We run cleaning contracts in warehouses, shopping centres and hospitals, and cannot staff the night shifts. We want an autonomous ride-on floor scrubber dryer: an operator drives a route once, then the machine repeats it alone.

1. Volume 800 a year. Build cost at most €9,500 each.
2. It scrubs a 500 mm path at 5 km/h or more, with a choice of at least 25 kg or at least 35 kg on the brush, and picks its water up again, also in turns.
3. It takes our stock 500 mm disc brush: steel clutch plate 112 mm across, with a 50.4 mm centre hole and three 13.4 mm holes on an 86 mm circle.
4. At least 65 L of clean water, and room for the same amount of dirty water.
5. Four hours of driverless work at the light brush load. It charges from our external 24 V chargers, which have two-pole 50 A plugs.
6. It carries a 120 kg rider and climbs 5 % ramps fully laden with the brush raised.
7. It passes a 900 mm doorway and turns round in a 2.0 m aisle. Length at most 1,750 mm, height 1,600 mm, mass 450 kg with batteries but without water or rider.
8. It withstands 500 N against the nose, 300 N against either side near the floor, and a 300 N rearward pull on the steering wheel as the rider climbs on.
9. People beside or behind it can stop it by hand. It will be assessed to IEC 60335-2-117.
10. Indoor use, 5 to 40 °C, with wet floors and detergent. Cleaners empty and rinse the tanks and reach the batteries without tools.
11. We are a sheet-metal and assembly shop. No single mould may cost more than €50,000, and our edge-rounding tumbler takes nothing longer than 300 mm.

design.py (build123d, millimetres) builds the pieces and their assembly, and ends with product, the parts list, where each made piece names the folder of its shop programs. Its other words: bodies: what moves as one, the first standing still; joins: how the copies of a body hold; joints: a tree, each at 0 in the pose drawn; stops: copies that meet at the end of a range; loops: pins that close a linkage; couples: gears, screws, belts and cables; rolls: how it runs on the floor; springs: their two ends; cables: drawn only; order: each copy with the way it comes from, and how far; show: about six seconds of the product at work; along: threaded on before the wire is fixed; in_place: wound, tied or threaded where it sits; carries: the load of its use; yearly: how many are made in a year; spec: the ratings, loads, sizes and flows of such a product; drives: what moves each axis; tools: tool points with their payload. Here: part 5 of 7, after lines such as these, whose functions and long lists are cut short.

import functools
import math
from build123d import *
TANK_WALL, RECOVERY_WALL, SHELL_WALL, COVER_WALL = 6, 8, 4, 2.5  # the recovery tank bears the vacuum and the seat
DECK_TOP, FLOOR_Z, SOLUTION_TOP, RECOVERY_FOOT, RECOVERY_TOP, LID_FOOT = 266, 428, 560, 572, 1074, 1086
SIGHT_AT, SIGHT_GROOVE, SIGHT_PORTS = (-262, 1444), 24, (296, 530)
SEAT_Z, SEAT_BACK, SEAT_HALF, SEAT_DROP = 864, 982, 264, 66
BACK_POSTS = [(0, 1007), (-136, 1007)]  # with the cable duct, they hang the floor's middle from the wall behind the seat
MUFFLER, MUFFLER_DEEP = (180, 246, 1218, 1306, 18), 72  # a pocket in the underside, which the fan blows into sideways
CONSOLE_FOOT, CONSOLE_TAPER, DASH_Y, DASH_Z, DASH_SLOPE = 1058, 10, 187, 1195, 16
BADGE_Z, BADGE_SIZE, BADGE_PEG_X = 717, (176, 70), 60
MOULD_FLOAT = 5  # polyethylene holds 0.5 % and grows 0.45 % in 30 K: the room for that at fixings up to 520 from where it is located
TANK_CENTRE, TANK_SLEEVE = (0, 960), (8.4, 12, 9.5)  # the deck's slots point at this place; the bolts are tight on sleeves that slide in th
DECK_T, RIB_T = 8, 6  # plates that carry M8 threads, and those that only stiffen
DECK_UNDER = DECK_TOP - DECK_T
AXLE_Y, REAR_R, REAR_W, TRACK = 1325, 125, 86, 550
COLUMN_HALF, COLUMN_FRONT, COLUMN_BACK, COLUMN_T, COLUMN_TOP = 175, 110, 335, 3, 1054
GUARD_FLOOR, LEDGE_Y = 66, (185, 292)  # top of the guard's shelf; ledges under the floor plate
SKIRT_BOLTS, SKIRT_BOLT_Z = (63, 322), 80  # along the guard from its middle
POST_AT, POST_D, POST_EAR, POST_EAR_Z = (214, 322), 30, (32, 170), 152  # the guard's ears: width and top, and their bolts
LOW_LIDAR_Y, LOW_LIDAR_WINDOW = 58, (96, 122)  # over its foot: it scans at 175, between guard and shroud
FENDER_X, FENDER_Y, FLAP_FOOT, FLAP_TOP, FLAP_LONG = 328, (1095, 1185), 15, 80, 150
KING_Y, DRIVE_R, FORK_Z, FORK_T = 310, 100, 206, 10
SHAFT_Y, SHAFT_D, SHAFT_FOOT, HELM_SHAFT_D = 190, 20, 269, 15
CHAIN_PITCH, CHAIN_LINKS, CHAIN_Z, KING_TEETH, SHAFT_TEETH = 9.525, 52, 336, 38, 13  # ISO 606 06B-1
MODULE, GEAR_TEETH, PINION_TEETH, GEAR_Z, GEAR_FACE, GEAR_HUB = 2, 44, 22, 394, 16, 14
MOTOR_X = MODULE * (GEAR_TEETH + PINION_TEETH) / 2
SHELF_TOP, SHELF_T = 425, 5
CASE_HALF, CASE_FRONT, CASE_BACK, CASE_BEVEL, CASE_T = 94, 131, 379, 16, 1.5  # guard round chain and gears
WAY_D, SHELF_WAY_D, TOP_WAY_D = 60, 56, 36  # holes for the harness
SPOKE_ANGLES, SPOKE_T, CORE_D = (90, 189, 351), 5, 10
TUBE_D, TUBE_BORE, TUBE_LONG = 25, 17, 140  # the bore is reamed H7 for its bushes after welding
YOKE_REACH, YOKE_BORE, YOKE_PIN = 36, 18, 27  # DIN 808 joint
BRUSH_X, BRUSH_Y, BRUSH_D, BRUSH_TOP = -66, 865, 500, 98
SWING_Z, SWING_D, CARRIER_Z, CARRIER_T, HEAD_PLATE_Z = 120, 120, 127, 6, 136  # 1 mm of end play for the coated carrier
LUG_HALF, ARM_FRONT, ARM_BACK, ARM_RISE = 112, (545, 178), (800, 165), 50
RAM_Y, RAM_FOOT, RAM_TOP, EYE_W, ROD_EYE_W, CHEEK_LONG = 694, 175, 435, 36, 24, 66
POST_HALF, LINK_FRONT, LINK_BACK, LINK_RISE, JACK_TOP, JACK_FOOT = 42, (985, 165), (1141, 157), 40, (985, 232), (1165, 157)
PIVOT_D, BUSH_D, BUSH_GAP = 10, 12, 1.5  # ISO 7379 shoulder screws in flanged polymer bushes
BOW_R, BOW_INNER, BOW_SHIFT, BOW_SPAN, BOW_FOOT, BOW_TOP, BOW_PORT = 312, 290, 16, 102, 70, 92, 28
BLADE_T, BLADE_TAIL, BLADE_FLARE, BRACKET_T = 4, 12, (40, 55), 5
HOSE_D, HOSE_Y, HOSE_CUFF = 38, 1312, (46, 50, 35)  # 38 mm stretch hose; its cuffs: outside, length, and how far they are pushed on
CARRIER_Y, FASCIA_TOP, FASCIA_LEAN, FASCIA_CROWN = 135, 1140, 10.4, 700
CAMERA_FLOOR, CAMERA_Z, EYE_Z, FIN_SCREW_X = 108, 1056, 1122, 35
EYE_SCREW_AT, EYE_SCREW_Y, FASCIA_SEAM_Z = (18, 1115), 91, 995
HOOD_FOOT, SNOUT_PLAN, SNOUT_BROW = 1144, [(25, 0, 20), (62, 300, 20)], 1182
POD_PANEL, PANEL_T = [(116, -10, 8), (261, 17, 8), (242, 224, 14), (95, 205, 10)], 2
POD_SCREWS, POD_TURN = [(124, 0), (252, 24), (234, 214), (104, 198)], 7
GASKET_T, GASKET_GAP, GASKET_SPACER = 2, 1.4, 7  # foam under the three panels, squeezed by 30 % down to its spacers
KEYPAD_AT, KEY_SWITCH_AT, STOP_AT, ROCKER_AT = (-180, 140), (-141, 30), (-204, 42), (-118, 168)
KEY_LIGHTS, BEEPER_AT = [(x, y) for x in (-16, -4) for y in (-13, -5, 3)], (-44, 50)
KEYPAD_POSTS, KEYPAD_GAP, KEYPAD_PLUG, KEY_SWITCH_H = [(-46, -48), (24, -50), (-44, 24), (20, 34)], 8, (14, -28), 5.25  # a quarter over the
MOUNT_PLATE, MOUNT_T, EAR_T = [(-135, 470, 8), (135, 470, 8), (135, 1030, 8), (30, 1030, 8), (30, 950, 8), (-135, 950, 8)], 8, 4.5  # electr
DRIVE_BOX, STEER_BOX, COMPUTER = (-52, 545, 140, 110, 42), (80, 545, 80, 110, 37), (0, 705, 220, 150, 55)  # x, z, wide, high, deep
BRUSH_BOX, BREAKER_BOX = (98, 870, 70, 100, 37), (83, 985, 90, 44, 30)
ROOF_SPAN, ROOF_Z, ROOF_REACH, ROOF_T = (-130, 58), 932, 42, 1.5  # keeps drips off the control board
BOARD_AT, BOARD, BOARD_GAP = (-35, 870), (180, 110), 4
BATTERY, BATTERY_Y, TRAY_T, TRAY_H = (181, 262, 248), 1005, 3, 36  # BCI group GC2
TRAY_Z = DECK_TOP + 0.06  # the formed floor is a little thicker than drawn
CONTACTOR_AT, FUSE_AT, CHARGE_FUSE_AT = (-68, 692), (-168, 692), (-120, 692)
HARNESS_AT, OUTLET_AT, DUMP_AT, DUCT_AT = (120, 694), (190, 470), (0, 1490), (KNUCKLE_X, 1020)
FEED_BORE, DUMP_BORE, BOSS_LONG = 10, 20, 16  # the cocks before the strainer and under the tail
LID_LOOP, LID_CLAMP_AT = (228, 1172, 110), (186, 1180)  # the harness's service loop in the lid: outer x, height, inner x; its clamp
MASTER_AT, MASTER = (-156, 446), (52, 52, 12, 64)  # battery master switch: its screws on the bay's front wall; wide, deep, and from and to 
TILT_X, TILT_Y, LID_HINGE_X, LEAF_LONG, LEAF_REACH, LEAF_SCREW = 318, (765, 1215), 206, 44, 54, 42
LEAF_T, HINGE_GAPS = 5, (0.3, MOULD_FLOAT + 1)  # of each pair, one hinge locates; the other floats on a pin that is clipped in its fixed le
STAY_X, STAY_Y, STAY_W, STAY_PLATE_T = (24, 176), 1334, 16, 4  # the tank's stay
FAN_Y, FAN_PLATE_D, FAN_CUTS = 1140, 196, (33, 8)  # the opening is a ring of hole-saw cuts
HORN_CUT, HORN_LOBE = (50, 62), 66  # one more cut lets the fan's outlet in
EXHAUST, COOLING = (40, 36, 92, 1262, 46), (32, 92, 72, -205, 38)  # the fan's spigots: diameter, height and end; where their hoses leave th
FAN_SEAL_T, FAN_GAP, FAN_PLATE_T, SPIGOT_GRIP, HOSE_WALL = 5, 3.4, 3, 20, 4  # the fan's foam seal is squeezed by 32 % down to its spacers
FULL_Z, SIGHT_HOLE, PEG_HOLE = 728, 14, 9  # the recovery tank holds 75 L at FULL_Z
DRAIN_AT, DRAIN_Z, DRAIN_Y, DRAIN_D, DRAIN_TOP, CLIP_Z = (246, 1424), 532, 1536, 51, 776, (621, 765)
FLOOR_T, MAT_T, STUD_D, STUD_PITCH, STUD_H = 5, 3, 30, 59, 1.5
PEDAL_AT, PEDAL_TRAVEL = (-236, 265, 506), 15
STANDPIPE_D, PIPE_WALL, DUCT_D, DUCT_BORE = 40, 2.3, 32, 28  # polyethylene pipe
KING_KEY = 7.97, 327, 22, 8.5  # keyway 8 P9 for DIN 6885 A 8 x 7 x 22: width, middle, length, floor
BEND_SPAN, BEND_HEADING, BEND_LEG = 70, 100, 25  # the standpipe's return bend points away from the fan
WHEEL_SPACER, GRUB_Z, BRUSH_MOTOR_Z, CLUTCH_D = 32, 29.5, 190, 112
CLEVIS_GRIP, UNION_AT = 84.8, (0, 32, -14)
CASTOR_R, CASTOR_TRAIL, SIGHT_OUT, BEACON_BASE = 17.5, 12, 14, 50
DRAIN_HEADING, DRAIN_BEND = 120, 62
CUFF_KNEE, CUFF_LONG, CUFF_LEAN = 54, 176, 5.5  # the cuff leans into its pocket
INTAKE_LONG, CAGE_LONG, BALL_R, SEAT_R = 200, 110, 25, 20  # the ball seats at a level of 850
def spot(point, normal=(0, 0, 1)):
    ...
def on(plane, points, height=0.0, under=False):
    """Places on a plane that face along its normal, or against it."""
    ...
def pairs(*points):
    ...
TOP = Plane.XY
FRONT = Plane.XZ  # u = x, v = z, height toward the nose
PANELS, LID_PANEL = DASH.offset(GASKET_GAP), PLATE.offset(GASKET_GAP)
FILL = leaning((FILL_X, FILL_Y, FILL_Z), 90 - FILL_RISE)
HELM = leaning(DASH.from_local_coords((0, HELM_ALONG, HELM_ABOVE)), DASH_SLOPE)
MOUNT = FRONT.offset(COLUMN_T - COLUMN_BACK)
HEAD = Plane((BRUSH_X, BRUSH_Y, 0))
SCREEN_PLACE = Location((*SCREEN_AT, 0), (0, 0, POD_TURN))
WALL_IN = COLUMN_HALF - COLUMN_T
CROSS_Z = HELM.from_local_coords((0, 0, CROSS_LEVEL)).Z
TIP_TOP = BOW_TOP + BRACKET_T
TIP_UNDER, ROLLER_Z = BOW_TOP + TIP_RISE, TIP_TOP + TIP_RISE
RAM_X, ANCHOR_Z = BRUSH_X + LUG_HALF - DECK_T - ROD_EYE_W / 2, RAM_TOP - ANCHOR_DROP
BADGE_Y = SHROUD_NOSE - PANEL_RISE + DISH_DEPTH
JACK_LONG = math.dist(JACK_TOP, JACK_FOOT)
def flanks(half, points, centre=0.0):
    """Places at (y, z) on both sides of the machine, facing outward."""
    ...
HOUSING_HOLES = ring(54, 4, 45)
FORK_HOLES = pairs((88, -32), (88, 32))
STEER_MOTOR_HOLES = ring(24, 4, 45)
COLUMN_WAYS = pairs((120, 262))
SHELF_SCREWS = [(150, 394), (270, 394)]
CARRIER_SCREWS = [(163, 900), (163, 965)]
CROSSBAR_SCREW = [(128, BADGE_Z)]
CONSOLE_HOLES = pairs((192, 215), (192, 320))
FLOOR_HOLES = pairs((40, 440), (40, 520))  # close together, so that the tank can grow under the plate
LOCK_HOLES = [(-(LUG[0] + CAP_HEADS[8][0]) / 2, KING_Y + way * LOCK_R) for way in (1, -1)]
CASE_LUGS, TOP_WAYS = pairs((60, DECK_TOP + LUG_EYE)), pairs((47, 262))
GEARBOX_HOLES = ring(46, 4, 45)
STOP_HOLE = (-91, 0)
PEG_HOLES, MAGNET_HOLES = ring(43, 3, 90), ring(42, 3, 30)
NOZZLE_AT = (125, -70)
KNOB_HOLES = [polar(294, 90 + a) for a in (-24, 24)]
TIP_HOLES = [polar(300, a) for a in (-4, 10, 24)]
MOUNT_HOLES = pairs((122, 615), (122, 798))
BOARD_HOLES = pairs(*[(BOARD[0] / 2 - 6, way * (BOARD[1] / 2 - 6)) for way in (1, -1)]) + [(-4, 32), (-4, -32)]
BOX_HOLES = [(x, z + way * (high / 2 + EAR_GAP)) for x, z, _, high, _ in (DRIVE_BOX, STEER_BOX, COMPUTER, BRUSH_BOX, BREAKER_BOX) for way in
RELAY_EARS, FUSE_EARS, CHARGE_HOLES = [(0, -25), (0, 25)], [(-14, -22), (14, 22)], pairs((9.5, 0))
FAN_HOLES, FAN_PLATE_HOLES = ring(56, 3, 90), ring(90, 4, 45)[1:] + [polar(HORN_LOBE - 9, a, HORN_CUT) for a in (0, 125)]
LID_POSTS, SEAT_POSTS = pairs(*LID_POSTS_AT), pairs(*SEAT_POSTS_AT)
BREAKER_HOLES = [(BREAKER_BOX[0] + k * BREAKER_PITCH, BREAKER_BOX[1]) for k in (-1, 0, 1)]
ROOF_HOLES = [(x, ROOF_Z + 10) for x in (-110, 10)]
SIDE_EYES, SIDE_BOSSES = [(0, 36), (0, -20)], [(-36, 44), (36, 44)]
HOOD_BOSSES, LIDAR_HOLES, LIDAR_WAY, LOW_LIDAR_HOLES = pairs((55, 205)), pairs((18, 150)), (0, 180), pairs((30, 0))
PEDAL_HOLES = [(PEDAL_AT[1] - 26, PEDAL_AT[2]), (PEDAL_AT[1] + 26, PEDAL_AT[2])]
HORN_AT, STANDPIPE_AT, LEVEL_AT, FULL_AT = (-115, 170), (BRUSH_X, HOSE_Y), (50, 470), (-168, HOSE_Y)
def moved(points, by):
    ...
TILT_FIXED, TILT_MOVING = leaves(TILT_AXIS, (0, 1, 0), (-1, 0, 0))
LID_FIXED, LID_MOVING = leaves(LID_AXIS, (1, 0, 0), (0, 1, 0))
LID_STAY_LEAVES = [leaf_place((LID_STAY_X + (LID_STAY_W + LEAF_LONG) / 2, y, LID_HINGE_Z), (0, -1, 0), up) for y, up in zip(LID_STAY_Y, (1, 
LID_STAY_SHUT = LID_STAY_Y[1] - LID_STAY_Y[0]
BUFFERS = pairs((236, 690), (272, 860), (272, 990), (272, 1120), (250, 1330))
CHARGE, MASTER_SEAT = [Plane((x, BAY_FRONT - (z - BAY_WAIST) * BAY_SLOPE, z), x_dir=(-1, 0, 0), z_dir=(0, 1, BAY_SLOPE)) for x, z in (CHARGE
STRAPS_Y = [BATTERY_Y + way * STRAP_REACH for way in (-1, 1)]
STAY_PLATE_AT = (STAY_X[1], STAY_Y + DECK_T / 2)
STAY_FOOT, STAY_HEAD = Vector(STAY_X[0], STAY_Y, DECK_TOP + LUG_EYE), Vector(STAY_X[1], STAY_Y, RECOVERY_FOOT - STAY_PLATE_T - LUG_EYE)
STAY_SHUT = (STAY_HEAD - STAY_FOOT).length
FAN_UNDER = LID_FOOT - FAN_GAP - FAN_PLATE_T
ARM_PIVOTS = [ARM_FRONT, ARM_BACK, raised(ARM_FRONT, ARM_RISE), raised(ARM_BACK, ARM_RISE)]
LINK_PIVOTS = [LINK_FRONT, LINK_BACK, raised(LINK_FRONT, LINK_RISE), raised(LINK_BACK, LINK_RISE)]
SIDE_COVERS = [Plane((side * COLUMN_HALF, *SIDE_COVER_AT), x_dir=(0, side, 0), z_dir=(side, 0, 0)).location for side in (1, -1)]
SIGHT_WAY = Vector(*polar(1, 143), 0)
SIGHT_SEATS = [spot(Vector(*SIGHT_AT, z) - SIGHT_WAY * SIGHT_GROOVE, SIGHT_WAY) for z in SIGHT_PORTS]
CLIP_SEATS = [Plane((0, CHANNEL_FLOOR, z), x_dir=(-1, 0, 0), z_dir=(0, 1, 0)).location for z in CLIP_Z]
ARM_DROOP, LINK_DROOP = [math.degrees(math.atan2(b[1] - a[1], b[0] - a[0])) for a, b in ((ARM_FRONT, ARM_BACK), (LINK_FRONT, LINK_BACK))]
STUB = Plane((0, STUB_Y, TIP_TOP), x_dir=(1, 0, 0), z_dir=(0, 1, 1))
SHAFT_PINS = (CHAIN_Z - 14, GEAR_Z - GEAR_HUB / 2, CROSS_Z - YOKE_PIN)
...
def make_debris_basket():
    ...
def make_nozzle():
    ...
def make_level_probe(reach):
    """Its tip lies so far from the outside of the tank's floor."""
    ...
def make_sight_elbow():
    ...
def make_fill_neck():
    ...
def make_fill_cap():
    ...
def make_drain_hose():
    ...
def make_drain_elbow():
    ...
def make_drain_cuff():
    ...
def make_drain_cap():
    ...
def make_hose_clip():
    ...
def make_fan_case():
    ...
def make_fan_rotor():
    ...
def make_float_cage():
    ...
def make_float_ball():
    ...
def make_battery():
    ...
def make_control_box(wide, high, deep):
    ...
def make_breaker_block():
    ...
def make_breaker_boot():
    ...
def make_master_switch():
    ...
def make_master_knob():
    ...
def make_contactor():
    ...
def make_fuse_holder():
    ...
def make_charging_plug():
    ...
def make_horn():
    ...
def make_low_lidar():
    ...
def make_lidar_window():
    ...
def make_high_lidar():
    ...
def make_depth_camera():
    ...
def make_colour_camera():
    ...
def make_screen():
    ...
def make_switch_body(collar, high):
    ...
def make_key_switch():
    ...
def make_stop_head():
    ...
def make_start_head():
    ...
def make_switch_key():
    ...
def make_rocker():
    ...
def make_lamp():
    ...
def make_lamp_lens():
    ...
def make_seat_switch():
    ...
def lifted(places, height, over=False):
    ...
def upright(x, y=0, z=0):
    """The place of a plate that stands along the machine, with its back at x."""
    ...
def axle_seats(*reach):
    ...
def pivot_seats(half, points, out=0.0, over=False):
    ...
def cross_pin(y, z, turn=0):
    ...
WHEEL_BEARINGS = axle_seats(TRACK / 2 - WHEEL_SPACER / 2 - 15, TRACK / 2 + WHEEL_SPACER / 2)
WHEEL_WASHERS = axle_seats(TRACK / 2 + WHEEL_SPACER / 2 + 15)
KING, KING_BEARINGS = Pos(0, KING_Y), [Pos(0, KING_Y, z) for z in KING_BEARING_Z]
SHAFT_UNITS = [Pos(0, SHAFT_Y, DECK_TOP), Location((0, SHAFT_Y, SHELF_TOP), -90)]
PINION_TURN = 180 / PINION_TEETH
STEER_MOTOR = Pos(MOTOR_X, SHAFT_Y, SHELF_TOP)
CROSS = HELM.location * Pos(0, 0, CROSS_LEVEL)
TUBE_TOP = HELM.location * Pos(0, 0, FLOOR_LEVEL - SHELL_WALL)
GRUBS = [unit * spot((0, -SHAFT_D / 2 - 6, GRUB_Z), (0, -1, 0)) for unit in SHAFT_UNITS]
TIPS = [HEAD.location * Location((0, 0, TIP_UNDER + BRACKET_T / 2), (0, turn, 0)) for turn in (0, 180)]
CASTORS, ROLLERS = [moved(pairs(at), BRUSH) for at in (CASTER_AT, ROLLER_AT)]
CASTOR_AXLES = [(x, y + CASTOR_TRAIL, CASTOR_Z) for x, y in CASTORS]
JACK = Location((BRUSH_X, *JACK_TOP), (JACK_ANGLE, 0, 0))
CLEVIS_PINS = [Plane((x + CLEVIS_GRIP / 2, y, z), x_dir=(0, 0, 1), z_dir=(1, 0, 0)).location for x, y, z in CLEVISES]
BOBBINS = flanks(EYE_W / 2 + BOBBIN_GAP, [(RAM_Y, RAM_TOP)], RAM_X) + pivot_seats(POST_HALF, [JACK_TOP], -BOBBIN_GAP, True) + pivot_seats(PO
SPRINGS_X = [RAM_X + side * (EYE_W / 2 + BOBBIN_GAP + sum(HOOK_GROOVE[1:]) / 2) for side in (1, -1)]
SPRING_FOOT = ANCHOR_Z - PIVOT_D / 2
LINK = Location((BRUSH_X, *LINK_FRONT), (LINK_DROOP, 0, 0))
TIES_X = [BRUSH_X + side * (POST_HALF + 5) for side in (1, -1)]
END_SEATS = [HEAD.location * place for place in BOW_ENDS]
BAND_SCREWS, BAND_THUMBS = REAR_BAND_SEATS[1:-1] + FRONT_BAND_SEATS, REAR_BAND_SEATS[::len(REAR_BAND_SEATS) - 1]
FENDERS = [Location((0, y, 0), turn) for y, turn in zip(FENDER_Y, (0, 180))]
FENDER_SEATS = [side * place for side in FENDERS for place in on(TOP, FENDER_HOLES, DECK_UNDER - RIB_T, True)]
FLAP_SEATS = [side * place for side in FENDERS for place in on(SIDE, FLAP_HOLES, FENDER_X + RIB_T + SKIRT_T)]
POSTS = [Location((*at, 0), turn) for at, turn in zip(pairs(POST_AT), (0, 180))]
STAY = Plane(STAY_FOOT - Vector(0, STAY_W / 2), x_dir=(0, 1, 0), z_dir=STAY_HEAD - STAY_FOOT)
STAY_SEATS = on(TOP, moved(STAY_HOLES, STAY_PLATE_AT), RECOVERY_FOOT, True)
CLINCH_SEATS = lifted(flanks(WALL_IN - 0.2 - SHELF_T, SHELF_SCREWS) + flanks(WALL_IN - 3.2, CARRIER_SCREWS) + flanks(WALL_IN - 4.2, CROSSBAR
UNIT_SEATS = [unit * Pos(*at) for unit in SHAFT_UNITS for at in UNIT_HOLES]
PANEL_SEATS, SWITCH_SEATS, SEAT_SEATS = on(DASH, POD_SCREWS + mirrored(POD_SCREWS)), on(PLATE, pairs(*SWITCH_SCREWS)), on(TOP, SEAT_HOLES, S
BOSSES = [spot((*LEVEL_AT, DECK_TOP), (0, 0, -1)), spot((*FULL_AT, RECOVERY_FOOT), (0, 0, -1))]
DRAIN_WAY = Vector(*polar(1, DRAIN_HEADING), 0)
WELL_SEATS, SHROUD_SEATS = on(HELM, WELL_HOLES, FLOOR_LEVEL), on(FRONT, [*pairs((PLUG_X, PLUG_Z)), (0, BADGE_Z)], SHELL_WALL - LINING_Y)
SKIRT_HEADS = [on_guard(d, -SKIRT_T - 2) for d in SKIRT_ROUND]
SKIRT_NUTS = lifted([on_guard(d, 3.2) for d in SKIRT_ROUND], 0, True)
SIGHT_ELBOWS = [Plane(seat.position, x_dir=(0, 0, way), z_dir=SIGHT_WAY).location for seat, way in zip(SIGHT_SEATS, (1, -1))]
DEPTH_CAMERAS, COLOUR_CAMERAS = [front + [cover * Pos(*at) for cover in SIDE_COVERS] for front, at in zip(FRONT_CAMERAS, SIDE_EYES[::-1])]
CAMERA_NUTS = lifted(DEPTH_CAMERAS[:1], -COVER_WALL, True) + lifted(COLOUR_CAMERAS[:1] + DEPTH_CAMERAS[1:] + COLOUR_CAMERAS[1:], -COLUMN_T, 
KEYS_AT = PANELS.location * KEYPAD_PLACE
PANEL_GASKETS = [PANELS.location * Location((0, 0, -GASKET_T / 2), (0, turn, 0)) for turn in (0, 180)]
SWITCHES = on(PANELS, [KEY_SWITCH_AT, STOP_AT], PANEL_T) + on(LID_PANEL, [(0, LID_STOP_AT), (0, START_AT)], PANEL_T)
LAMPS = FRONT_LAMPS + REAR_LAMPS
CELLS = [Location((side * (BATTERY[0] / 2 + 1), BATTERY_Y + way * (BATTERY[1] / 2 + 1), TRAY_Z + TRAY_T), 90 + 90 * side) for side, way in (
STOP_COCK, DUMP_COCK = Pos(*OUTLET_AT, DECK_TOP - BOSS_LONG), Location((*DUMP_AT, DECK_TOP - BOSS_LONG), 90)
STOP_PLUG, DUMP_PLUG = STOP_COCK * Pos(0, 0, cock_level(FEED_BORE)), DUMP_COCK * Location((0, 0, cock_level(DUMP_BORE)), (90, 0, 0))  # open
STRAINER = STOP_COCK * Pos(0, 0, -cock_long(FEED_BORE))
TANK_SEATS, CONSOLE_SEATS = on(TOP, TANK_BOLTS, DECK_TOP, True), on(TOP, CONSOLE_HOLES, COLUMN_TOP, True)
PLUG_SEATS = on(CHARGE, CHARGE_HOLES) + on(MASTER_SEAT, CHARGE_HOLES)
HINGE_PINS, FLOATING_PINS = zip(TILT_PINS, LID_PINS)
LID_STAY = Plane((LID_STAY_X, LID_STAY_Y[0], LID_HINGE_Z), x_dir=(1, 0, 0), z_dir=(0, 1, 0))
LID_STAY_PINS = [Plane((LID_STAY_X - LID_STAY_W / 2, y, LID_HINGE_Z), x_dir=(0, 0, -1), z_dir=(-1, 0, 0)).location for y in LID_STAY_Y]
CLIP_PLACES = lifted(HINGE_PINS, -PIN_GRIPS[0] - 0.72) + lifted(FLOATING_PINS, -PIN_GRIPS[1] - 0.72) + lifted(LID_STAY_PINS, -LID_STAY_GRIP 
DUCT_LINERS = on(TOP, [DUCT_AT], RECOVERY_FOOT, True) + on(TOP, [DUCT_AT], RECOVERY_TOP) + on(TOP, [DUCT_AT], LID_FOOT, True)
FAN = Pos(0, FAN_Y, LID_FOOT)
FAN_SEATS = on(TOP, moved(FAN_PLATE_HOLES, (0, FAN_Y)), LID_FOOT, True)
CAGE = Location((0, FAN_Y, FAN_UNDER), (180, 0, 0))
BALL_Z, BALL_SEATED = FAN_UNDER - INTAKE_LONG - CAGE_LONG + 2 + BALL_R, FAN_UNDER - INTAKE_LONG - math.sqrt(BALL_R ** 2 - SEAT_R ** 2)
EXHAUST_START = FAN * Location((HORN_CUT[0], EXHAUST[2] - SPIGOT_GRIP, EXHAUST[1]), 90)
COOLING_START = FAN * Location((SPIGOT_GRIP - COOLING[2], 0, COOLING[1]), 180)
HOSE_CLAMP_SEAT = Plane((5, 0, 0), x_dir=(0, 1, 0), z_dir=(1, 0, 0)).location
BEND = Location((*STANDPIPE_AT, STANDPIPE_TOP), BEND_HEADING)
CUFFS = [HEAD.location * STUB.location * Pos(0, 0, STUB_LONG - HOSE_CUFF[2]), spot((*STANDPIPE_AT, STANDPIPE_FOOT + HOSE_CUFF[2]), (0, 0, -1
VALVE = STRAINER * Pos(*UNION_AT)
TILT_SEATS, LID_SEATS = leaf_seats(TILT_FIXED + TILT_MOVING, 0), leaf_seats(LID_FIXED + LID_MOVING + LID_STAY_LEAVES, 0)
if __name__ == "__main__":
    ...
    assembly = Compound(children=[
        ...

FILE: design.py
        *[place * make_rear_tyre() for place in axle_seats(TRACK / 2)],  # Rear tyre
        *[place * make_ring(25, 33.6, 15) for place in WHEEL_BEARINGS],  # Wheel bearing inner
        *[place * make_ring(34.2, 52, 15) for place in WHEEL_BEARINGS],  # Wheel bearing outer
        *[place * make_ring(25.2, 32, WHEEL_SPACER) for place in axle_seats((TRACK - WHEEL_SPACER) / 2)],  # Wheel spacer
        *[place * make_ring(10.5, 30, 2.5) for place in WHEEL_WASHERS],  # Axle washer
        *[place * make_hex_bolt(10, 20) for place in lifted(WHEEL_WASHERS, 2.5)],  # Axle bolt
        KING * make_kingpin_housing(),  # Kingpin housing-1
        *[place * make_cap_screw(8, 20) for place in on(TOP, moved(HOUSING_HOLES, (0, KING_Y)), HOUSING[0][1][1], True)],  # Housing screw
        *[place * make_cap_screw(8, 10) for place in on(TOP, LOCK_HOLES, DECK_UNDER, True)],  # Steering stop screw
        KING_BEARINGS[1] * make_ring(34.2, 52, 15),  # Kingpin bearing outer-1
        KING_BEARINGS[1] * make_ring(25, 33.6, 15),  # Kingpin bearing inner-1
        KING_BEARINGS[0] * make_ring(47.4, 72, 17),  # Lower kingpin bearing outer-1
        KING_BEARINGS[0] * make_ring(35, 46.8, 17),  # Lower kingpin bearing inner-1
        KING * make_kingpin(),  # Kingpin-1
        KING * make_fork_plate(),  # Fork plate-1
        *[place * make_hex_bolt(10, 25) for place in on(TOP, moved(FORK_HOLES, (0, KING_Y)), FORK_Z + FORK_T)],  # Fork bolt
        Pos(0, KING_Y, DRIVE_R) * make_traction_motor(),  # Traction motor-1
        Pos(0, KING_Y, DRIVE_R) * make_traction_brake(),  # Traction brake-1
        spot((0, KING_Y, DRIVE_R), (1, 0, 0)) * make_drive_wheel(),  # Drive wheel-1
        KING * FRONT.location * Pos(0, KING_KEY[1], KING_KEY[3]) * make_key(8, 7, 22),  # Kingpin key-1
        Pos(0, KING_Y, CHAIN_Z) * make_large_sprocket(),  # Large sprocket-1
        Pos(0, KING_Y, CHAIN_Z + 6) * make_ring(17, 40, 6),  # Kingpin washer-1
        Pos(0, KING_Y, CHAIN_Z + 12) * make_nut(16, 24, 14.8, 19.6),  # Kingpin nut-1
        Pos(0, KING_Y, KINGPIN[0][-1][2]) * make_magnet_holder(),  # Encoder magnet-1
        Pos(0, KING_Y, CHAIN_Z) * make_chain(),  # Chain-1
        *[place * make_bearing_unit_housing() for place in SHAFT_UNITS],  # Bearing unit
        *[place * make_bearing_unit_ring() for place in SHAFT_UNITS],  # Bearing unit ring
        *[place * make_set_screw() for place in GRUBS],  # Bearing unit grub
        *[place * make_hex_bolt(10, 35) for place in lifted(UNIT_SEATS[:2], -DECK_T, True)],  # Bearing unit bolt
        *[place * make_hex_bolt(10, 30) for place in lifted(UNIT_SEATS[2:], -SHELF_T, True)],  # Shelf bearing bolt
        *[place * make_nut(10, 16, 8.4, 11.4) for place in lifted(UNIT_SEATS, 12)],  # Bearing unit nut
        Pos(0, SHAFT_Y) * make_steering_shaft(),  # Steering shaft-1
        Pos(0, SHAFT_Y, CHAIN_Z) * make_small_sprocket(),  # Small sprocket-1
        Pos(0, SHAFT_Y, GEAR_Z) * make_steering_gear(),  # Steering gear-1
        *[place * make_spring_pin(30) for place in [cross_pin(SHAFT_Y, z) for z in SHAFT_PINS]],  # Shaft pin
        Pos() * make_steering_shelf(),  # Steering shelf-1
        *[place * make_button_screw(6, 12) for place in flanks(COLUMN_HALF, SHELF_SCREWS)],  # Shelf screw
        *[place * make_clinch_nut() for place in CLINCH_SEATS],  # Clinch nut
        *[place * make_liner(SHELF_WAY_D, SHELF_T) for place in on(TOP, COLUMN_WAYS, SHELF_TOP)],  # Shelf liner
        Pos() * make_chain_guard(),  # Chain guard-1
        *[place * make_button_screw(8, 10) for place in on(FRONT, CASE_LUGS, CASE_T - CASE_FRONT)],  # Chain guard screw
        STEER_MOTOR * make_steering_motor(),  # Steering motor-1
        STEER_MOTOR * Rot(0, 0, PINION_TURN) * make_steering_motor_shaft(),  # Steering motor shaft-1
        Location((MOTOR_X, SHAFT_Y, GEAR_Z), PINION_TURN) * make_steering_pinion(),  # Steering pinion-1
        Pos(MOTOR_X, 0) * cross_pin(SHAFT_Y, SHAFT_PINS[1], PINION_TURN) * make_spring_pin(28),  # Pinion pin-1
        *[place * make_cap_screw(5, 12) for place in on(TOP, moved(STEER_MOTOR_HOLES, (MOTOR_X, SHAFT_Y)), SHELF_TOP - SHELF_T, True)],  # Steering motor screw
        spot((0, KING_Y, SHELF_TOP - SHELF_T), (0, 0, -1)) * make_steering_encoder(),  # Steering encoder-1
        Pos(0, KING_Y, SHELF_TOP) * make_nut(16, 24, 8),  # Encoder nut-1
        Pos(*HORN_AT, SHELF_TOP) * make_horn(),  # Horn-1
        spot((*HORN_AT, SHELF_TOP - SHELF_T), (0, 0, -1)) * make_nut(6, 10, 5.2, 7),  # Horn nut-1
        Pos(0, SHAFT_Y, CROSS_Z) * make_yoke(0, SHAFT_D),  # Lower yoke-1
        CROSS * make_joint_cross(),  # Joint cross-1
        CROSS * Rot(0, 180, 0) * make_yoke(90, HELM_SHAFT_D),  # Upper yoke-1
        CROSS * cross_pin(0, YOKE_PIN) * make_spring_pin(28),  # Yoke pin-1
        *[place * make_bush(HELM_SHAFT_D, 17) for place in [TUBE_TOP, TUBE_TOP * Location((0, 0, -TUBE_LONG), (180, 0, 0))]],  # Tube bush
        HELM.location * make_helm_shaft(),  # Hand wheel shaft-1
        HELM.location * make_helm_hub(),  # Hand wheel hub-1
        *[place * make_helm_spoke() for place in [HELM.location * Rot(0, 0, a) for a in SPOKE_ANGLES]],  # Hand wheel spoke
        HELM.location * make_helm_core(),  # Hand wheel core-1
        HELM.location * make_helm_rim(),  # Hand wheel rim-1
        HELM.location * make_helm_cap(),  # Hand wheel cap-1
        HELM.location * cross_pin(0, HELM_PINS[1]) * make_spring_pin(40),  # Hub pin-1
        Pos(*PEDAL_AT) * make_pedal_sensor(),  # Pedal sensor-1
        Pos(*PEDAL_AT) * make_pedal(),  # Pedal-1
        *[place * make_cap_screw(6, 16) for place in flanks(COLUMN_HALF + 5, PEDAL_HOLES)[2:]],  # Pedal screw
        *[place * make_nut(6, 10, 5.2, 7) for place in lifted(flanks(WALL_IN, PEDAL_HOLES)[2:], 0, True)],  # Pedal nut
        Pos(BRUSH_X, ARM_FRONT[0]) * make_hanger(),  # Hanger-1
        *[place * make_lift_arm() for place in [Location((BRUSH_X, *at), (ARM_DROOP, 0, 0)) for at in ARM_PIVOTS[::2]]],  # Lift arm
        *[place * make_bush(PIVOT_D, 9) for place in pivot_seats(LUG_HALF, ARM_PIVOTS, BUSH_GAP, True)],  # Arm bush
        *[place * make_shoulder_screw(10) for place in pivot_seats(LUG_HALF, ARM_PIVOTS)],  # Arm pivot
        HEAD.location * make_head_plate(),  # Head plate-1
        upright(BRUSH_X + LUG_HALF - DECK_T, BRUSH_Y) * make_left_lug(),  # Left lug-1
        upright(BRUSH_X - LUG_HALF, BRUSH_Y) * make_right_lug(),  # Right lug-1
        Pos() * make_cheek(),  # Cheek-1
        HEAD.location * spot((*STOP_HOLE, HEAD_PLATE_Z), (0, 0, -1)) * make_cap_screw(8, 10),  # Swing stop screw-1
        HEAD.location * make_swing_hub(),  # Swing hub-1
        HEAD.location * Location((0, 0, SWING_Z), (0, 180, 0)) * make_brush_cover(),  # Brush cover-1
        *[place * make_hex_bolt(8, 40) for place in on(HEAD, GEARBOX_HOLES, SWING_Z - 2, True)],  # Gearbox bolt
        HEAD.location * Pos(0, 0, HEAD_PLATE_Z + DECK_T) * make_brush_motor(),  # Brush motor-1
        HEAD.location * Pos(*NOZZLE_AT, SWING_Z) * make_nozzle(),  # Nozzle-1
        HEAD.location * spot((*NOZZLE_AT, SWING_Z - 2), (0, 0, -1)) * make_nut(16, 24, 8),  # Nozzle nut-1
        HEAD.location * make_brush_shaft(),  # Brush shaft-1
        HEAD.location * upright(6.5, 0, 112) * make_key(6, 6, 28),  # Brush key-1
        HEAD.location * make_brush_hub(),  # Brush hub-1
        HEAD.location * Pos(0, 0, BRUSH_HUB[1][1][1] - 2) * make_ring(8.4, 24, 2),  # Brush hub washer-1
        HEAD.location * spot((0, 0, BRUSH_HUB[1][1][1] - 2), (0, 0, -1)) * make_cap_screw(8, 20),  # Brush hub screw-1
        *[place * make_cap_screw(8, 10) for place in on(HEAD, PEG_HOLES, BRUSH_TOP, True)],  # Drive peg
        *[place * make_magnet(16, 5) for place in on(HEAD, MAGNET_HOLES, BRUSH_TOP)],  # Brush magnet
        HEAD.location * make_brush(),  # Brush-1
        HEAD.location * Pos(0, 0, BRUSH_TOP - 2) * make_clutch_plate(),  # Brush clutch plate-1
        Pos(RAM_X, RAM_Y, RAM_TOP) * make_actuator_case(34, 220),  # Head actuator-1
        Pos(RAM_X, RAM_Y, RAM_FOOT) * make_actuator_rod(200, ROD_EYE_W),  # Head actuator rod-1
        spot((RAM_X + ROD_EYE_W / 2, RAM_Y, RAM_FOOT), (-1, 0, 0)) * make_shoulder_screw(ROD_EYE_W + RIB_T, DECK_T),  # Actuator pin-1
        CLEVIS_PINS[0] * make_grooved_pin(PIVOT_D, CLEVIS_GRIP, 8, 1),  # Float pin-1
        *[place * make_pin_clip(8, 16, 1) for place in lifted(CLEVIS_PINS, -CLEVIS_GRIP - 1.02)],  # Clevis clip
        *[place * make_bobbin() for place in BOBBINS],  # Bobbin
        *[place * make_shoulder_screw(20, DECK_T) for place in flanks(EYE_W / 2 + DECK_T, [(RAM_Y, ANCHOR_Z)], RAM_X)],  # Spring anchor
        *[place * make_pressure_spring() for place in [Pos(x, RAM_Y, SPRING_FOOT) for x in SPRINGS_X]],  # Pressure spring
        HEAD.location * make_swing_carrier(),  # Swing carrier-1
        *[place * make_swing_bush() for place in [HEAD.location * Pos(0, 0, CARRIER_Z - 2), HEAD.location * spot((0, 0, CARRIER_Z + CARRIER_T + 2), (0, 0, -1))]],  # Swing bush
        *[place * make_carrier_post() for place in [upright(BRUSH_X + x, BRUSH_Y) for x in (POST_HALF - DECK_T, -POST_HALF)]],  # Carrier post
        LINK * make_squeegee_link(),  # Squeegee link-1
        *[place * make_turnbuckle() for place in [Location((x, *LINK_PIVOTS[2]), (LINK_DROOP, 0, 0)) for x in TIES_X]],  # Pitch turnbuckle
        *[place * make_bush(PIVOT_D, 9) for place in pivot_seats(POST_HALF, LINK_PIVOTS[:2], BUSH_GAP, True)],  # Link bush
        *[place * make_shoulder_screw(10) for place in pivot_seats(POST_HALF, LINK_PIVOTS)],  # Link pivot

        *[place * make_grooved_pin(PIVOT_D, CLEVIS_GRIP, 8, 1) for place in CLEVIS_PINS[1:]],  # Squeegee actuator pin
        JACK * make_actuator_case(32, 150),  # Squeegee actuator-1
        JACK * Pos(0, 0, -JACK_LONG) * make_actuator_rod(120, EYE_W),  # Squeegee actuator rod-1
        HEAD.location * make_squeegee_bracket(),  # Squeegee bracket-1
        *[place * make_bracket_post() for place in [upright(BRUSH_X + x, BRUSH_Y) for x in (POST_HALF - DECK_T, -POST_HALF)]],  # Bracket post
        HEAD.location * STUB.location * make_suction_stub(),  # Suction stub-1
        *[place * make_ring(HOSE_D - 0.4, *HOSE_CUFF[:2]) for place in CUFFS],  # Suction cuff
        *[place * make_hose_clamp(HOSE_CUFF[0]) for place in lifted(CUFFS, 12)],  # Cuff clamp
        HEAD.location * make_squeegee_frame(),  # Squeegee frame-1
        *[place * make_thumb_screw(8, 20, 36) for place in on(HEAD, KNOB_HOLES, TIP_TOP)],  # Squeegee knob
        HEAD.location * make_rear_blade(),  # Rear blade-1
        HEAD.location * make_front_blade(),  # Front blade-1
        HEAD.location * make_rear_blade_band(),  # Rear blade band-1
        HEAD.location * make_front_blade_band(),  # Front blade band-1
        *[place * make_hex_bolt(5, 16) for place in BAND_SCREWS],  # Band bolt
        *[place * make_thumb_screw(5, 16, 18) for place in BAND_THUMBS],  # Band thumb screw
        *[place * make_end_flap() for place in END_SEATS],  # End flap
        *[place * make_ring(5.3, 15, 1.2) for place in lifted(END_SEATS, BLADE_T)],  # End flap washer
        *[place * make_hex_bolt(5, 16) for place in lifted(END_SEATS, BLADE_T + 1.2)],  # End flap bolt
        *[place * make_tip_plate() for place in TIPS],  # Tip plate
        *[place * make_hex_bolt(6, 20) for place in on(HEAD, pairs(*TIP_HOLES[:2]), ROLLER_Z)],  # Tip bolt
        *[place * make_thumb_screw(6, 20, 26) for place in on(HEAD, pairs(TIP_HOLES[2]), ROLLER_Z)],  # Tip knob
        *[place * make_castor_stem() for place in on(TOP, CASTORS, BOW_TOP)],  # Castor stem
        *[place * make_castor_fork() for place in on(TOP, CASTORS, BOW_TOP)],  # Castor fork
        *[place * make_castor_wheel() for place in [spot(at, (1, 0, 0)) for at in CASTOR_AXLES]],  # Castor wheel
        *[place * make_nut(10, 16, 5) for place in on(TOP, CASTORS, TIP_UNDER, True)],  # Castor setting nut
        *[place * make_ring(10.2, 16, 26) for place in on(TOP, CASTORS, ROLLER_Z)],  # Roller sleeve
        *[place * make_small_roller() for place in on(TOP, CASTORS, ROLLER_Z)],  # Small roller
        *[place * make_ring(10.5, 20, 2) for place in on(TOP, CASTORS, ROLLER_Z + 26)],  # Castor washer
        *[place * make_nut(10, 16, 8.4, 11.4) for place in on(TOP, CASTORS, ROLLER_Z + 28)],  # Castor nut
        *[place * make_guide_roller() for place in on(TOP, ROLLERS, ROLLER_Z)],  # Guide roller
        *[place * make_shoulder_screw(16) for place in on(TOP, ROLLERS, ROLLER_Z)],  # Roller screw
        *[place * make_nut(8, 13, 4) for place in on(TOP, ROLLERS, TIP_UNDER, True)],  # Roller nut
        Pos() * make_front_guard(),  # Front guard-1
        Pos() * make_guard_shelf(),  # Guard shelf-1
        *[place * make_guard_ear() for place in [post * upright(POST_D / 2) for post in POSTS]],  # Guard ear
        *[place * make_hex_bolt(8, 22) for place in flanks(POST_AT[0] + POST_D / 2 + RIB_T, [(POST_AT[1], POST_EAR_Z)])],  # Ear bolt
        Pos() * make_skirt(),  # Skirt-1
        *[place * make_skirt_strap() for place in [Pos(), Location((0, 0, 2 * SKIRT_BOLT_Z), (0, 180, 0))]],  # Skirt strap
        *[place * make_carriage_bolt() for place in SKIRT_HEADS],  # Skirt bolt
        *[place * make_nut(8, 13, 6.8, 9.2) for place in SKIRT_NUTS],  # Skirt nut
        Pos(0, LOW_LIDAR_Y, GUARD_FLOOR) * make_low_lidar(),  # Low lidar-1
        Pos(0, LOW_LIDAR_Y, GUARD_FLOOR) * make_lidar_window(),  # Low lidar window-1
        *[place * make_button_screw(4, 16) for place in on(TOP, moved(LOW_LIDAR_HOLES, (0, LOW_LIDAR_Y)), GUARD_FLOOR - DECK_T, True)],  # Low lidar screw
        *[place * make_button_screw(4, 10) for place in on(TOP, LIDAR_HOLES, HOOD_FOOT - 3, True)],  # Lidar screw
        *[place * make_side_guard() for place in FENDERS],  # Side guard
        *[place * make_ring(6.4, 17, 3) for place in FENDER_SEATS],  # Side guard washer
        *[place * make_button_screw(6, 16) for place in lifted(FENDER_SEATS, 3)],  # Side guard bolt
        *[place * make_side_flap() for place in [side * upright(FENDER_X + RIB_T) for side in FENDERS]],  # Side flap
        *[place * make_ring(6.4, 16, 1.5) for place in FLAP_SEATS],  # Flap washer
        *[place * make_hex_bolt(6, 12) for place in lifted(FLAP_SEATS, 1.5)],  # Flap screw
        Pos() * make_solution_tank(),  # Solution tank-1
        *[place * make_insert(8) for place in TANK_SEATS],  # Tank insert
        *[place * make_ring(*TANK_SLEEVE) for place in TANK_SEATS],  # Tank sleeve
        *[place * make_ring(8.4, 24, 2) for place in lifted(TANK_SEATS, TANK_SLEEVE[2])],  # Tank washer
        *[place * make_hex_bolt(8, 22) for place in lifted(TANK_SEATS, TANK_SLEEVE[2] + 2)],  # Tank bolt
        *[place * make_insert(5) for place in on(TOP, FLOOR_HOLES, FLOOR_Z)],  # Floor insert
        Pos() * make_floor_plate(),  # Floor plate-1
        *[place * make_floor_screw() for place in on(TOP, FLOOR_HOLES, FLOOR_Z + FLOOR_T)],  # Floor screw
        Pos(0, 0, FLOOR_Z + FLOOR_T) * make_floor_mat(),  # Floor mat-1
        *[place * make_buffer() for place in on(TOP, BUFFERS, SOLUTION_TOP)],  # Tank buffer
        spot((*OUTLET_AT, DECK_TOP), (0, 0, -1)) * make_tank_outlet(),  # Tank outlet-1
        STOP_COCK * make_cock_body(FEED_BORE),  # Stop cock-1
        STOP_PLUG * make_cock_plug(FEED_BORE),  # Stop cock lever-1
        spot((*DUMP_AT, DECK_TOP), (0, 0, -1)) * make_tank_outlet(DUMP_BORE),  # Dump outlet-1
        DUMP_COCK * make_cock_body(DUMP_BORE),  # Dump cock-1
        DUMP_PLUG * make_cock_plug(DUMP_BORE),  # Dump cock lever-1
        STRAINER * make_strainer(),  # Strainer-1
        VALVE * make_solution_valve(),  # Solution valve-1
        VALVE * spot((0, 0, 0), (0, 1, 0)) * make_union_nut(),  # Valve nut-1
        *[place * make_tank_outlet() for place in BOSSES],  # Sensor boss
        BOSSES[0] * Pos(0, 0, BOSS_LONG) * make_level_probe(14),  # Level sensor-1
        *[place * make_ring(10.4, SIGHT_HOLE + 0.8, 8.2) for place in lifted(SIGHT_SEATS, -7)],  # Sight grommet
        *[place * make_sight_elbow() for place in SIGHT_ELBOWS],  # Sight elbow
        Pos(SIGHT_SEATS[0].position + SIGHT_WAY * SIGHT_OUT + Vector(0, 0, 8)) * make_ring(10, 14, SIGHT_PORTS[1] - SIGHT_PORTS[0] - 16),  # Sight tube-1
        FILL.location * make_fill_neck(),  # Fill neck-1
        FILL.location * make_fill_cap(),  # Fill cap-1
        Pos(0, BATTERY_Y, TRAY_Z) * make_battery_tray(),  # Battery tray-1
        *[place * make_battery() for place in CELLS],  # Battery
        *[place * make_battery_strap() for place in [Pos(0, y) for y in STRAPS_Y]],  # Battery strap
        Pos(*FUSE_AT, DECK_TOP) * make_fuse_holder(),  # Main fuse-1
        Pos(*CHARGE_FUSE_AT, DECK_TOP) * make_fuse_holder(),  # Charge fuse-1
        Pos(*CONTACTOR_AT, DECK_TOP) * make_contactor(),  # Contactor-1
        *[place * make_cap_screw(5, 12) for place in on(TOP, moved(RELAY_EARS, CONTACTOR_AT) + moved(FUSE_EARS, FUSE_AT) + moved(FUSE_EARS, CHARGE_FUSE_AT), DECK_TOP + EAR_T)],  # Bay screw
        *[place * make_insert(4) for place in PLUG_SEATS],  # Plug insert
        CHARGE.location * make_charging_plug(),  # Charging plug-1
        *[place * make_button_screw(4, 20) for place in on(CHARGE, CHARGE_HOLES, 15)],  # Plug screw
        MASTER_SEAT.location * make_master_switch(),  # Master switch-1
        MASTER_SEAT.location * spot((0, MASTER[3], MASTER[1] / 2), (0, 1, 0)) * make_master_knob(),  # Master switch knob-1
        *[place * make_button_screw(4, 10) for place in lifted(PLUG_SEATS[2:], EAR_T)],  # Master switch screw
        MOUNT.location * make_electronics_plate(),  # Electronics plate-1
        *[place * make_stud() for place in on(MOUNT, MOUNT_HOLES, -COLUMN_T)],  # Plate stud
        *[place * make_nut(5, 8, 4.7, 6.2) for place in on(MOUNT, MOUNT_HOLES, MOUNT_T)],  # Plate nut
        MOUNT.location * Pos(*DRIVE_BOX[:2], MOUNT_T) * make_control_box(*DRIVE_BOX[2:]),  # Drive controller-1
        MOUNT.location * Pos(*STEER_BOX[:2], MOUNT_T) * make_control_box(*STEER_BOX[2:]),  # Steering controller-1
        MOUNT.location * Pos(*COMPUTER[:2], MOUNT_T) * make_control_box(*COMPUTER[2:]),  # Navigation computer-1
        MOUNT.location * Pos(*BRUSH_BOX[:2], MOUNT_T) * make_control_box(*BRUSH_BOX[2:]),  # Brush controller-1
        MOUNT.location * Pos(*BREAKER_BOX[:2], MOUNT_T) * make_breaker_block(),  # Breaker block-1
        *[place * make_breaker_boot() for place in on(MOUNT, BREAKER_HOLES, -COLUMN_T, True)],  # Breaker boot
        *[place * make_button_screw(5, 12) for place in on(MOUNT, BOX_HOLES, MOUNT_T + EAR_T)],  # Controller screw
        *[place * make_ring(3, 4.2, MOUNT_T + BOARD_GAP) for place in on(MOUNT, moved(BOARD_HOLES, BOARD_AT))],  # Board standoff
        MOUNT.location * Pos(*BOARD_AT, MOUNT_T + BOARD_GAP) * make_control_board(),  # Control board-1
        *[place * make_board_screw() for place in on(MOUNT, moved(BOARD_HOLES, BOARD_AT), MOUNT_T + BOARD_GAP + 1.6)],  # Board screw
        Pos() * make_board_roof(),  # Board roof-1
        *[place * make_button_screw(5, 8) for place in on(MOUNT, ROOF_HOLES, MOUNT_T + ROOF_T)],  # Roof screw
        Pos() * make_console(),  # Console-1
        *[place * make_insert(6) for place in on(TOP, CONSOLE_HOLES, CONSOLE_FOOT, True)],  # Console insert
        *[place * make_ring(6.4, 18, 1.6) for place in CONSOLE_SEATS],  # Console washer
        *[place * make_button_screw(6, 12) for place in lifted(CONSOLE_SEATS, 1.6)],  # Console bolt
        *[place * make_ring(8.4, 24, 2) for place in WELL_SEATS],  # Well washer
        *[place * make_button_screw(8, 16) for place in lifted(WELL_SEATS, 2)],  # Well screw
        PANELS.location * make_screen_panel(),  # Screen panel-1
        PANELS.location * SCREEN_PLACE * make_screen(),  # Touchscreen-1
        PANELS.location * make_key_panel(),  # Key panel-1
        *[place * make_insert(4) for place in PANEL_SEATS],  # Panel insert
        *[place * make_panel_gasket() for place in PANEL_GASKETS],  # Panel gasket
        *[place * make_ring(4.3, GASKET_SPACER, GASKET_GAP) for place in PANEL_SEATS + SWITCH_SEATS],  # Gasket spacer
        *[place * make_button_screw(4, 10) for place in lifted(PANEL_SEATS, GASKET_GAP + PANEL_T)],  # Panel screw
        KEYS_AT * make_key_mat(),  # Key mat-1
        KEYS_AT * Pos(*BEEPER_AT, PANEL_T) * make_sound_vent(),  # Sound vent-1
        *[place * make_ring(3, 4.2, PANEL_T + KEYPAD_GAP) for place in [KEYS_AT * spot((*at, PANEL_T), (0, 0, -1)) for at in KEYPAD_POSTS]],  # Keypad standoff
        KEYS_AT * Pos(0, 0, -KEYPAD_GAP - 1.6) * make_keypad_board(),  # Keypad board-1
        *[place * make_board_screw() for place in [KEYS_AT * spot((*at, -KEYPAD_GAP - 1.6), (0, 0, -1)) for at in KEYPAD_POSTS]],  # Keypad screw
        SWITCHES[0] * Rot(0, 0, 50) * make_key_switch(),  # Key switch-1
        SWITCHES[0] * Location((0, 0, 16), 50) * make_switch_key(),  # Switch key-1
        *[place * make_switch_body(42, 2) for place in SWITCHES[1:3]],  # Stop switch
        *[place * make_stop_head() for place in lifted(SWITCHES[1:3], 2)],  # Stop button
        SWITCHES[3] * make_switch_body(30, 2),  # Start switch-1
        SWITCHES[3] * Pos(0, 0, 2) * make_start_head(),  # Start button-1
        *[place * make_nut(22, 26, 4) for place in lifted(SWITCHES, -PANEL_T, True)],  # Switch nut
        PANELS.location * Location((*ROCKER_AT, PANEL_T), -POD_TURN) * make_rocker(),  # Direction switch-1
        *[place * make_lamp() for place in LAMPS],  # Turn lamp
        *[place * make_lamp_lens() for place in lifted(LAMPS, 3)],  # Turn lamp lens
        Pos() * make_sensor_carrier(),  # Sensor carrier-1
        Pos() * make_lidar_shelf(),  # Lidar shelf-1
        Pos(*LIDAR_WAY, HOOD_FOOT - 3) * make_grommet(),  # Grommet-1
        *[place * make_button_screw(6, 10) for place in flanks(COLUMN_HALF, CARRIER_SCREWS)],  # Carrier screw
        Pos() * make_fascia(),  # Fascia-1
        *[place * make_pan_screw(3, 50, 5.6, 2.4) for place in on(FRONT, pairs(EYE_SCREW_AT), -EYE_SCREW_Y)],  # Fascia screw
        DEPTH_CAMERAS[0] * make_fin_housing(),  # Fin housing-1
        *[place * make_cap_screw(4, 40) for place in on(FRONT, pairs((FIN_SCREW_X, CAMERA_Z)), -CARRIER_Y - 3, True)],  # Fin housing screw
        *[place * make_depth_camera() for place in DEPTH_CAMERAS],  # Depth camera
        *[place * make_colour_camera() for place in COLOUR_CAMERAS],  # Colour camera
        *[place * make_nut(16, 24, 8) for place in CAMERA_NUTS],  # Camera nut
        Pos(0, 0, HOOD_FOOT) * make_high_lidar(),  # High lidar-1
        Pos() * make_hood(),  # Hood-1
        *[place * make_pan_screw(4.8, 16, 9.1, 4, 3.8) for place in on(TOP, HOOD_BOSSES, HOOD_FOOT - 3, True)],  # Hood screw
        *[place * make_side_cover() for place in SIDE_COVERS],  # Side camera cover
        *[place * make_tapping_screw() for place in [cover * spot((*at, -COLUMN_T), (0, 0, -1)) for cover in SIDE_COVERS for at in SIDE_BOSSES]],  # Side cover screw
        Pos() * make_crossbar(),  # Crossbar-1
        *[place * make_button_screw(6, 12) for place in flanks(COLUMN_HALF, CROSSBAR_SCREW)],  # Crossbar screw
        Pos() * make_shroud(),  # Shroud-1
        *[place * make_ring(6.4, 16, 1.5) for place in SHROUD_SEATS],  # Shroud washer
        *[place * make_button_screw(6, 16) for place in lifted(SHROUD_SEATS, 1.5)],  # Shroud screw
        *[place * make_hole_plug() for place in plug_seats()],  # Hole plug
        *[place * make_ring(5.3, PEG_HOLE + 0.7, 5) for place in on(FRONT, pairs((BADGE_PEG_X, BADGE_Z)), -BADGE_Y - 8.5)],  # Badge bush
        FRONT.location * Pos(0, BADGE_Z, -BADGE_Y) * make_badge(),  # Badge-1
        Pos() * make_recovery_tank(),  # Recovery tank-1
        *[place * make_insert(5) for place in TILT_SEATS],  # Tilt insert
        *[place * make_tilt_leaf() for place in TILT_FIXED + TILT_MOVING],  # Tilt leaf
        *[place * make_button_screw(5, 12) for place in lifted(TILT_SEATS, LEAF_T)],  # Tilt screw
        *[place * make_insert(5) for place in LID_SEATS],  # Lid insert
        *[place * make_lid_leaf() for place in LID_FIXED + LID_MOVING],  # Lid leaf
        *[place * make_button_screw(5, 12) for place in lifted(LID_SEATS, LEAF_T)],  # Lid screw
        *[place * make_grooved_pin(6, PIN_GRIPS[0], 5, 0.7) for place in HINGE_PINS],  # Hinge pin
        *[place * make_grooved_pin(6, PIN_GRIPS[1], 5, 0.7, LEAF_LONG + 2 * MOULD_FLOAT + 1) for place in FLOATING_PINS],  # Floating hinge pin
        *[place * make_pin_clip(5, 11, 0.7) for place in CLIP_PLACES],  # Pin clip
        *[place * make_tilt_leaf() for place in LID_STAY_LEAVES],  # Lid stay leaf
        LID_STAY.location * make_lid_stay_tube(),  # Lid stay-1
        LID_STAY.location * Pos(0, 0, LID_STAY_SHUT) * make_lid_stay_rod(),  # Lid stay rod-1
        *[place * make_grooved_pin(6, LID_STAY_GRIP + 0.2, 5, 0.7) for place in LID_STAY_PINS],  # Lid stay pin
        *[place * make_insert(5) for place in STAY_SEATS],  # Stay insert
        Pos(*STAY_PLATE_AT, RECOVERY_FOOT - STAY_PLATE_T) * make_stay_plate(),  # Stay plate-1
        *[place * make_ring(5.3, 15, 1.2) for place in lifted(STAY_SEATS, STAY_PLATE_T)],  # Stay washer
        *[place * make_button_screw(5, 12) for place in lifted(STAY_SEATS, STAY_PLATE_T + 1.2)],  # Stay screw
        STAY.location * make_stay_tube(),  # Tank stay-1
        STAY.location * Pos(0, 0, STAY_SHUT) * make_stay_rod(),  # Tank stay rod-1
        *[place * make_shoulder_screw(STAY_W) for place in [spot(at, (0, -1, 0)) for at in (STAY_FOOT, STAY_HEAD)]],  # Stay pin
        Pos(*STANDPIPE_AT) * make_standpipe(),  # Standpipe-1
        BEND * make_return_bend(),  # Return bend-1
        BEND * Pos(BEND_SPAN, 0) * make_debris_basket(),  # Debris basket-1
        Pos(*DUCT_AT) * make_cable_duct(),  # Cable duct-1

        *[place * make_liner(DUCT_BORE, TANK_WALL) for place in DUCT_LINERS],  # Duct liner
        *[place * make_lid_post() for place in on(TOP, LID_POSTS)],  # Lid post
        *[place * make_back_post() for place in on(TOP, BACK_POSTS)],  # Back post
        *[place * make_seat_post() for place in on(TOP, SEAT_POSTS)],  # Seat post
        Location((*DRAIN_AT, RECOVERY_FOOT), DRAIN_HEADING) * make_drain_elbow(),  # Drain elbow-1
        Pos() * make_drain_hose(),  # Drain hose-1
        Pos(0, DRAIN_Y, DRAIN_TOP) * make_drain_cuff(),  # Drain cuff-1
        Pos(0, DRAIN_Y, DRAIN_TOP) * CUFF_NECK * Pos(0, 0, CUFF_LONG - 16) * make_drain_cap(),  # Drain cap-1
        Plane(Vector(*DRAIN_START, DRAIN_Z) + DRAIN_WAY * 5, x_dir=Vector(0, 0, 1).cross(DRAIN_WAY), z_dir=DRAIN_WAY).location * make_hose_clamp(DRAIN_D - 2),  # Drain clamp-1
        *[place * make_hose_clip() for place in CLIP_SEATS],  # Hose clip
        *[place * make_insert(5) for place in CLIP_SEATS],  # Clip insert
        *[place * make_button_screw(5, 10) for place in lifted(CLIP_SEATS, 2.5)],  # Clip screw
        Pos() * make_seat_base(),  # Seat base-1
        *[place * make_insert(5) for place in SEAT_SEATS],  # Seat insert
        *[place * make_ring(5.3, 15, 1.2) for place in lifted(SEAT_SEATS, 2)],  # Seat washer
        *[place * make_button_screw(5, 10) for place in lifted(SEAT_SEATS, 3.2)],  # Seat screw
        Pos(0, 780, SEAT_Z + 2) * make_seat_switch(),  # Seat switch-1
        Pos() * make_seat(),  # Seat-1
        Pos() * make_lid(),  # Lid-1
        Pos() * make_lid_seal(),  # Lid seal-1
        Pos(*LID_CLAMP_AT, LID_FOOT + TANK_WALL) * make_push_clamp(),  # Lid harness clamp-1
        Pos(0, FAN_Y, FAN_UNDER) * make_fan_plate(),  # Fan plate-1
        *[place * make_insert(5) for place in FAN_SEATS],  # Fan insert
        *[place * make_button_screw(5, 12) for place in lifted(FAN_SEATS, FAN_GAP + FAN_PLATE_T)],  # Fan plate screw
        *[place * make_ring(5.3, 8, FAN_GAP) for place in on(TOP, moved(FAN_HOLES + FAN_PLATE_HOLES, (0, FAN_Y)), LID_FOOT - FAN_GAP)],  # Seal spacer
        FAN * Pos(0, 0, -FAN_GAP) * make_fan_seal(),  # Fan seal-1
        FAN * make_fan_case(),  # Suction fan-1
        FAN * make_fan_rotor(),  # Fan rotor-1
        EXHAUST_START * Rot(-90, 0, 0) * make_elbow_hose(EXHAUST[0], EXHAUST[3] - EXHAUST_START.position.Y, MUFFLER[0] + 10 - HORN_CUT[0]),  # Exhaust hose-1
        COOLING_START * make_elbow_hose(COOLING[0], COOLING_START.position.X - COOLING[3], COOLING[1] + 1),  # Cooling hose-1
        EXHAUST_START * HOSE_CLAMP_SEAT * make_hose_clamp(EXHAUST[0] + 2 * HOSE_WALL),  # Exhaust clamp-1
        COOLING_START * HOSE_CLAMP_SEAT * make_hose_clamp(COOLING[0] + 2 * HOSE_WALL),  # Cooling clamp-1
        *[place * make_cap_screw(5, 16) for place in on(TOP, moved(FAN_HOLES, (0, FAN_Y)), FAN_UNDER - 2, True)],  # Fan screw
        CAGE * make_float_cage(),  # Float cage-1
        CAGE * Pos(0, 0, INTAKE_LONG + 4) * make_ring(56, 69, CAGE_LONG - 8),  # Demister-1
        Pos(0, FAN_Y, BALL_Z) * make_float_ball(),  # Float ball-1
        BOSSES[1] * Pos(0, 0, BOSS_LONG) * make_level_probe(FULL_Z - RECOVERY_FOOT),  # Tank-full switch-1
        LID_PANEL.location * make_switch_plate(),  # Switch plate-1
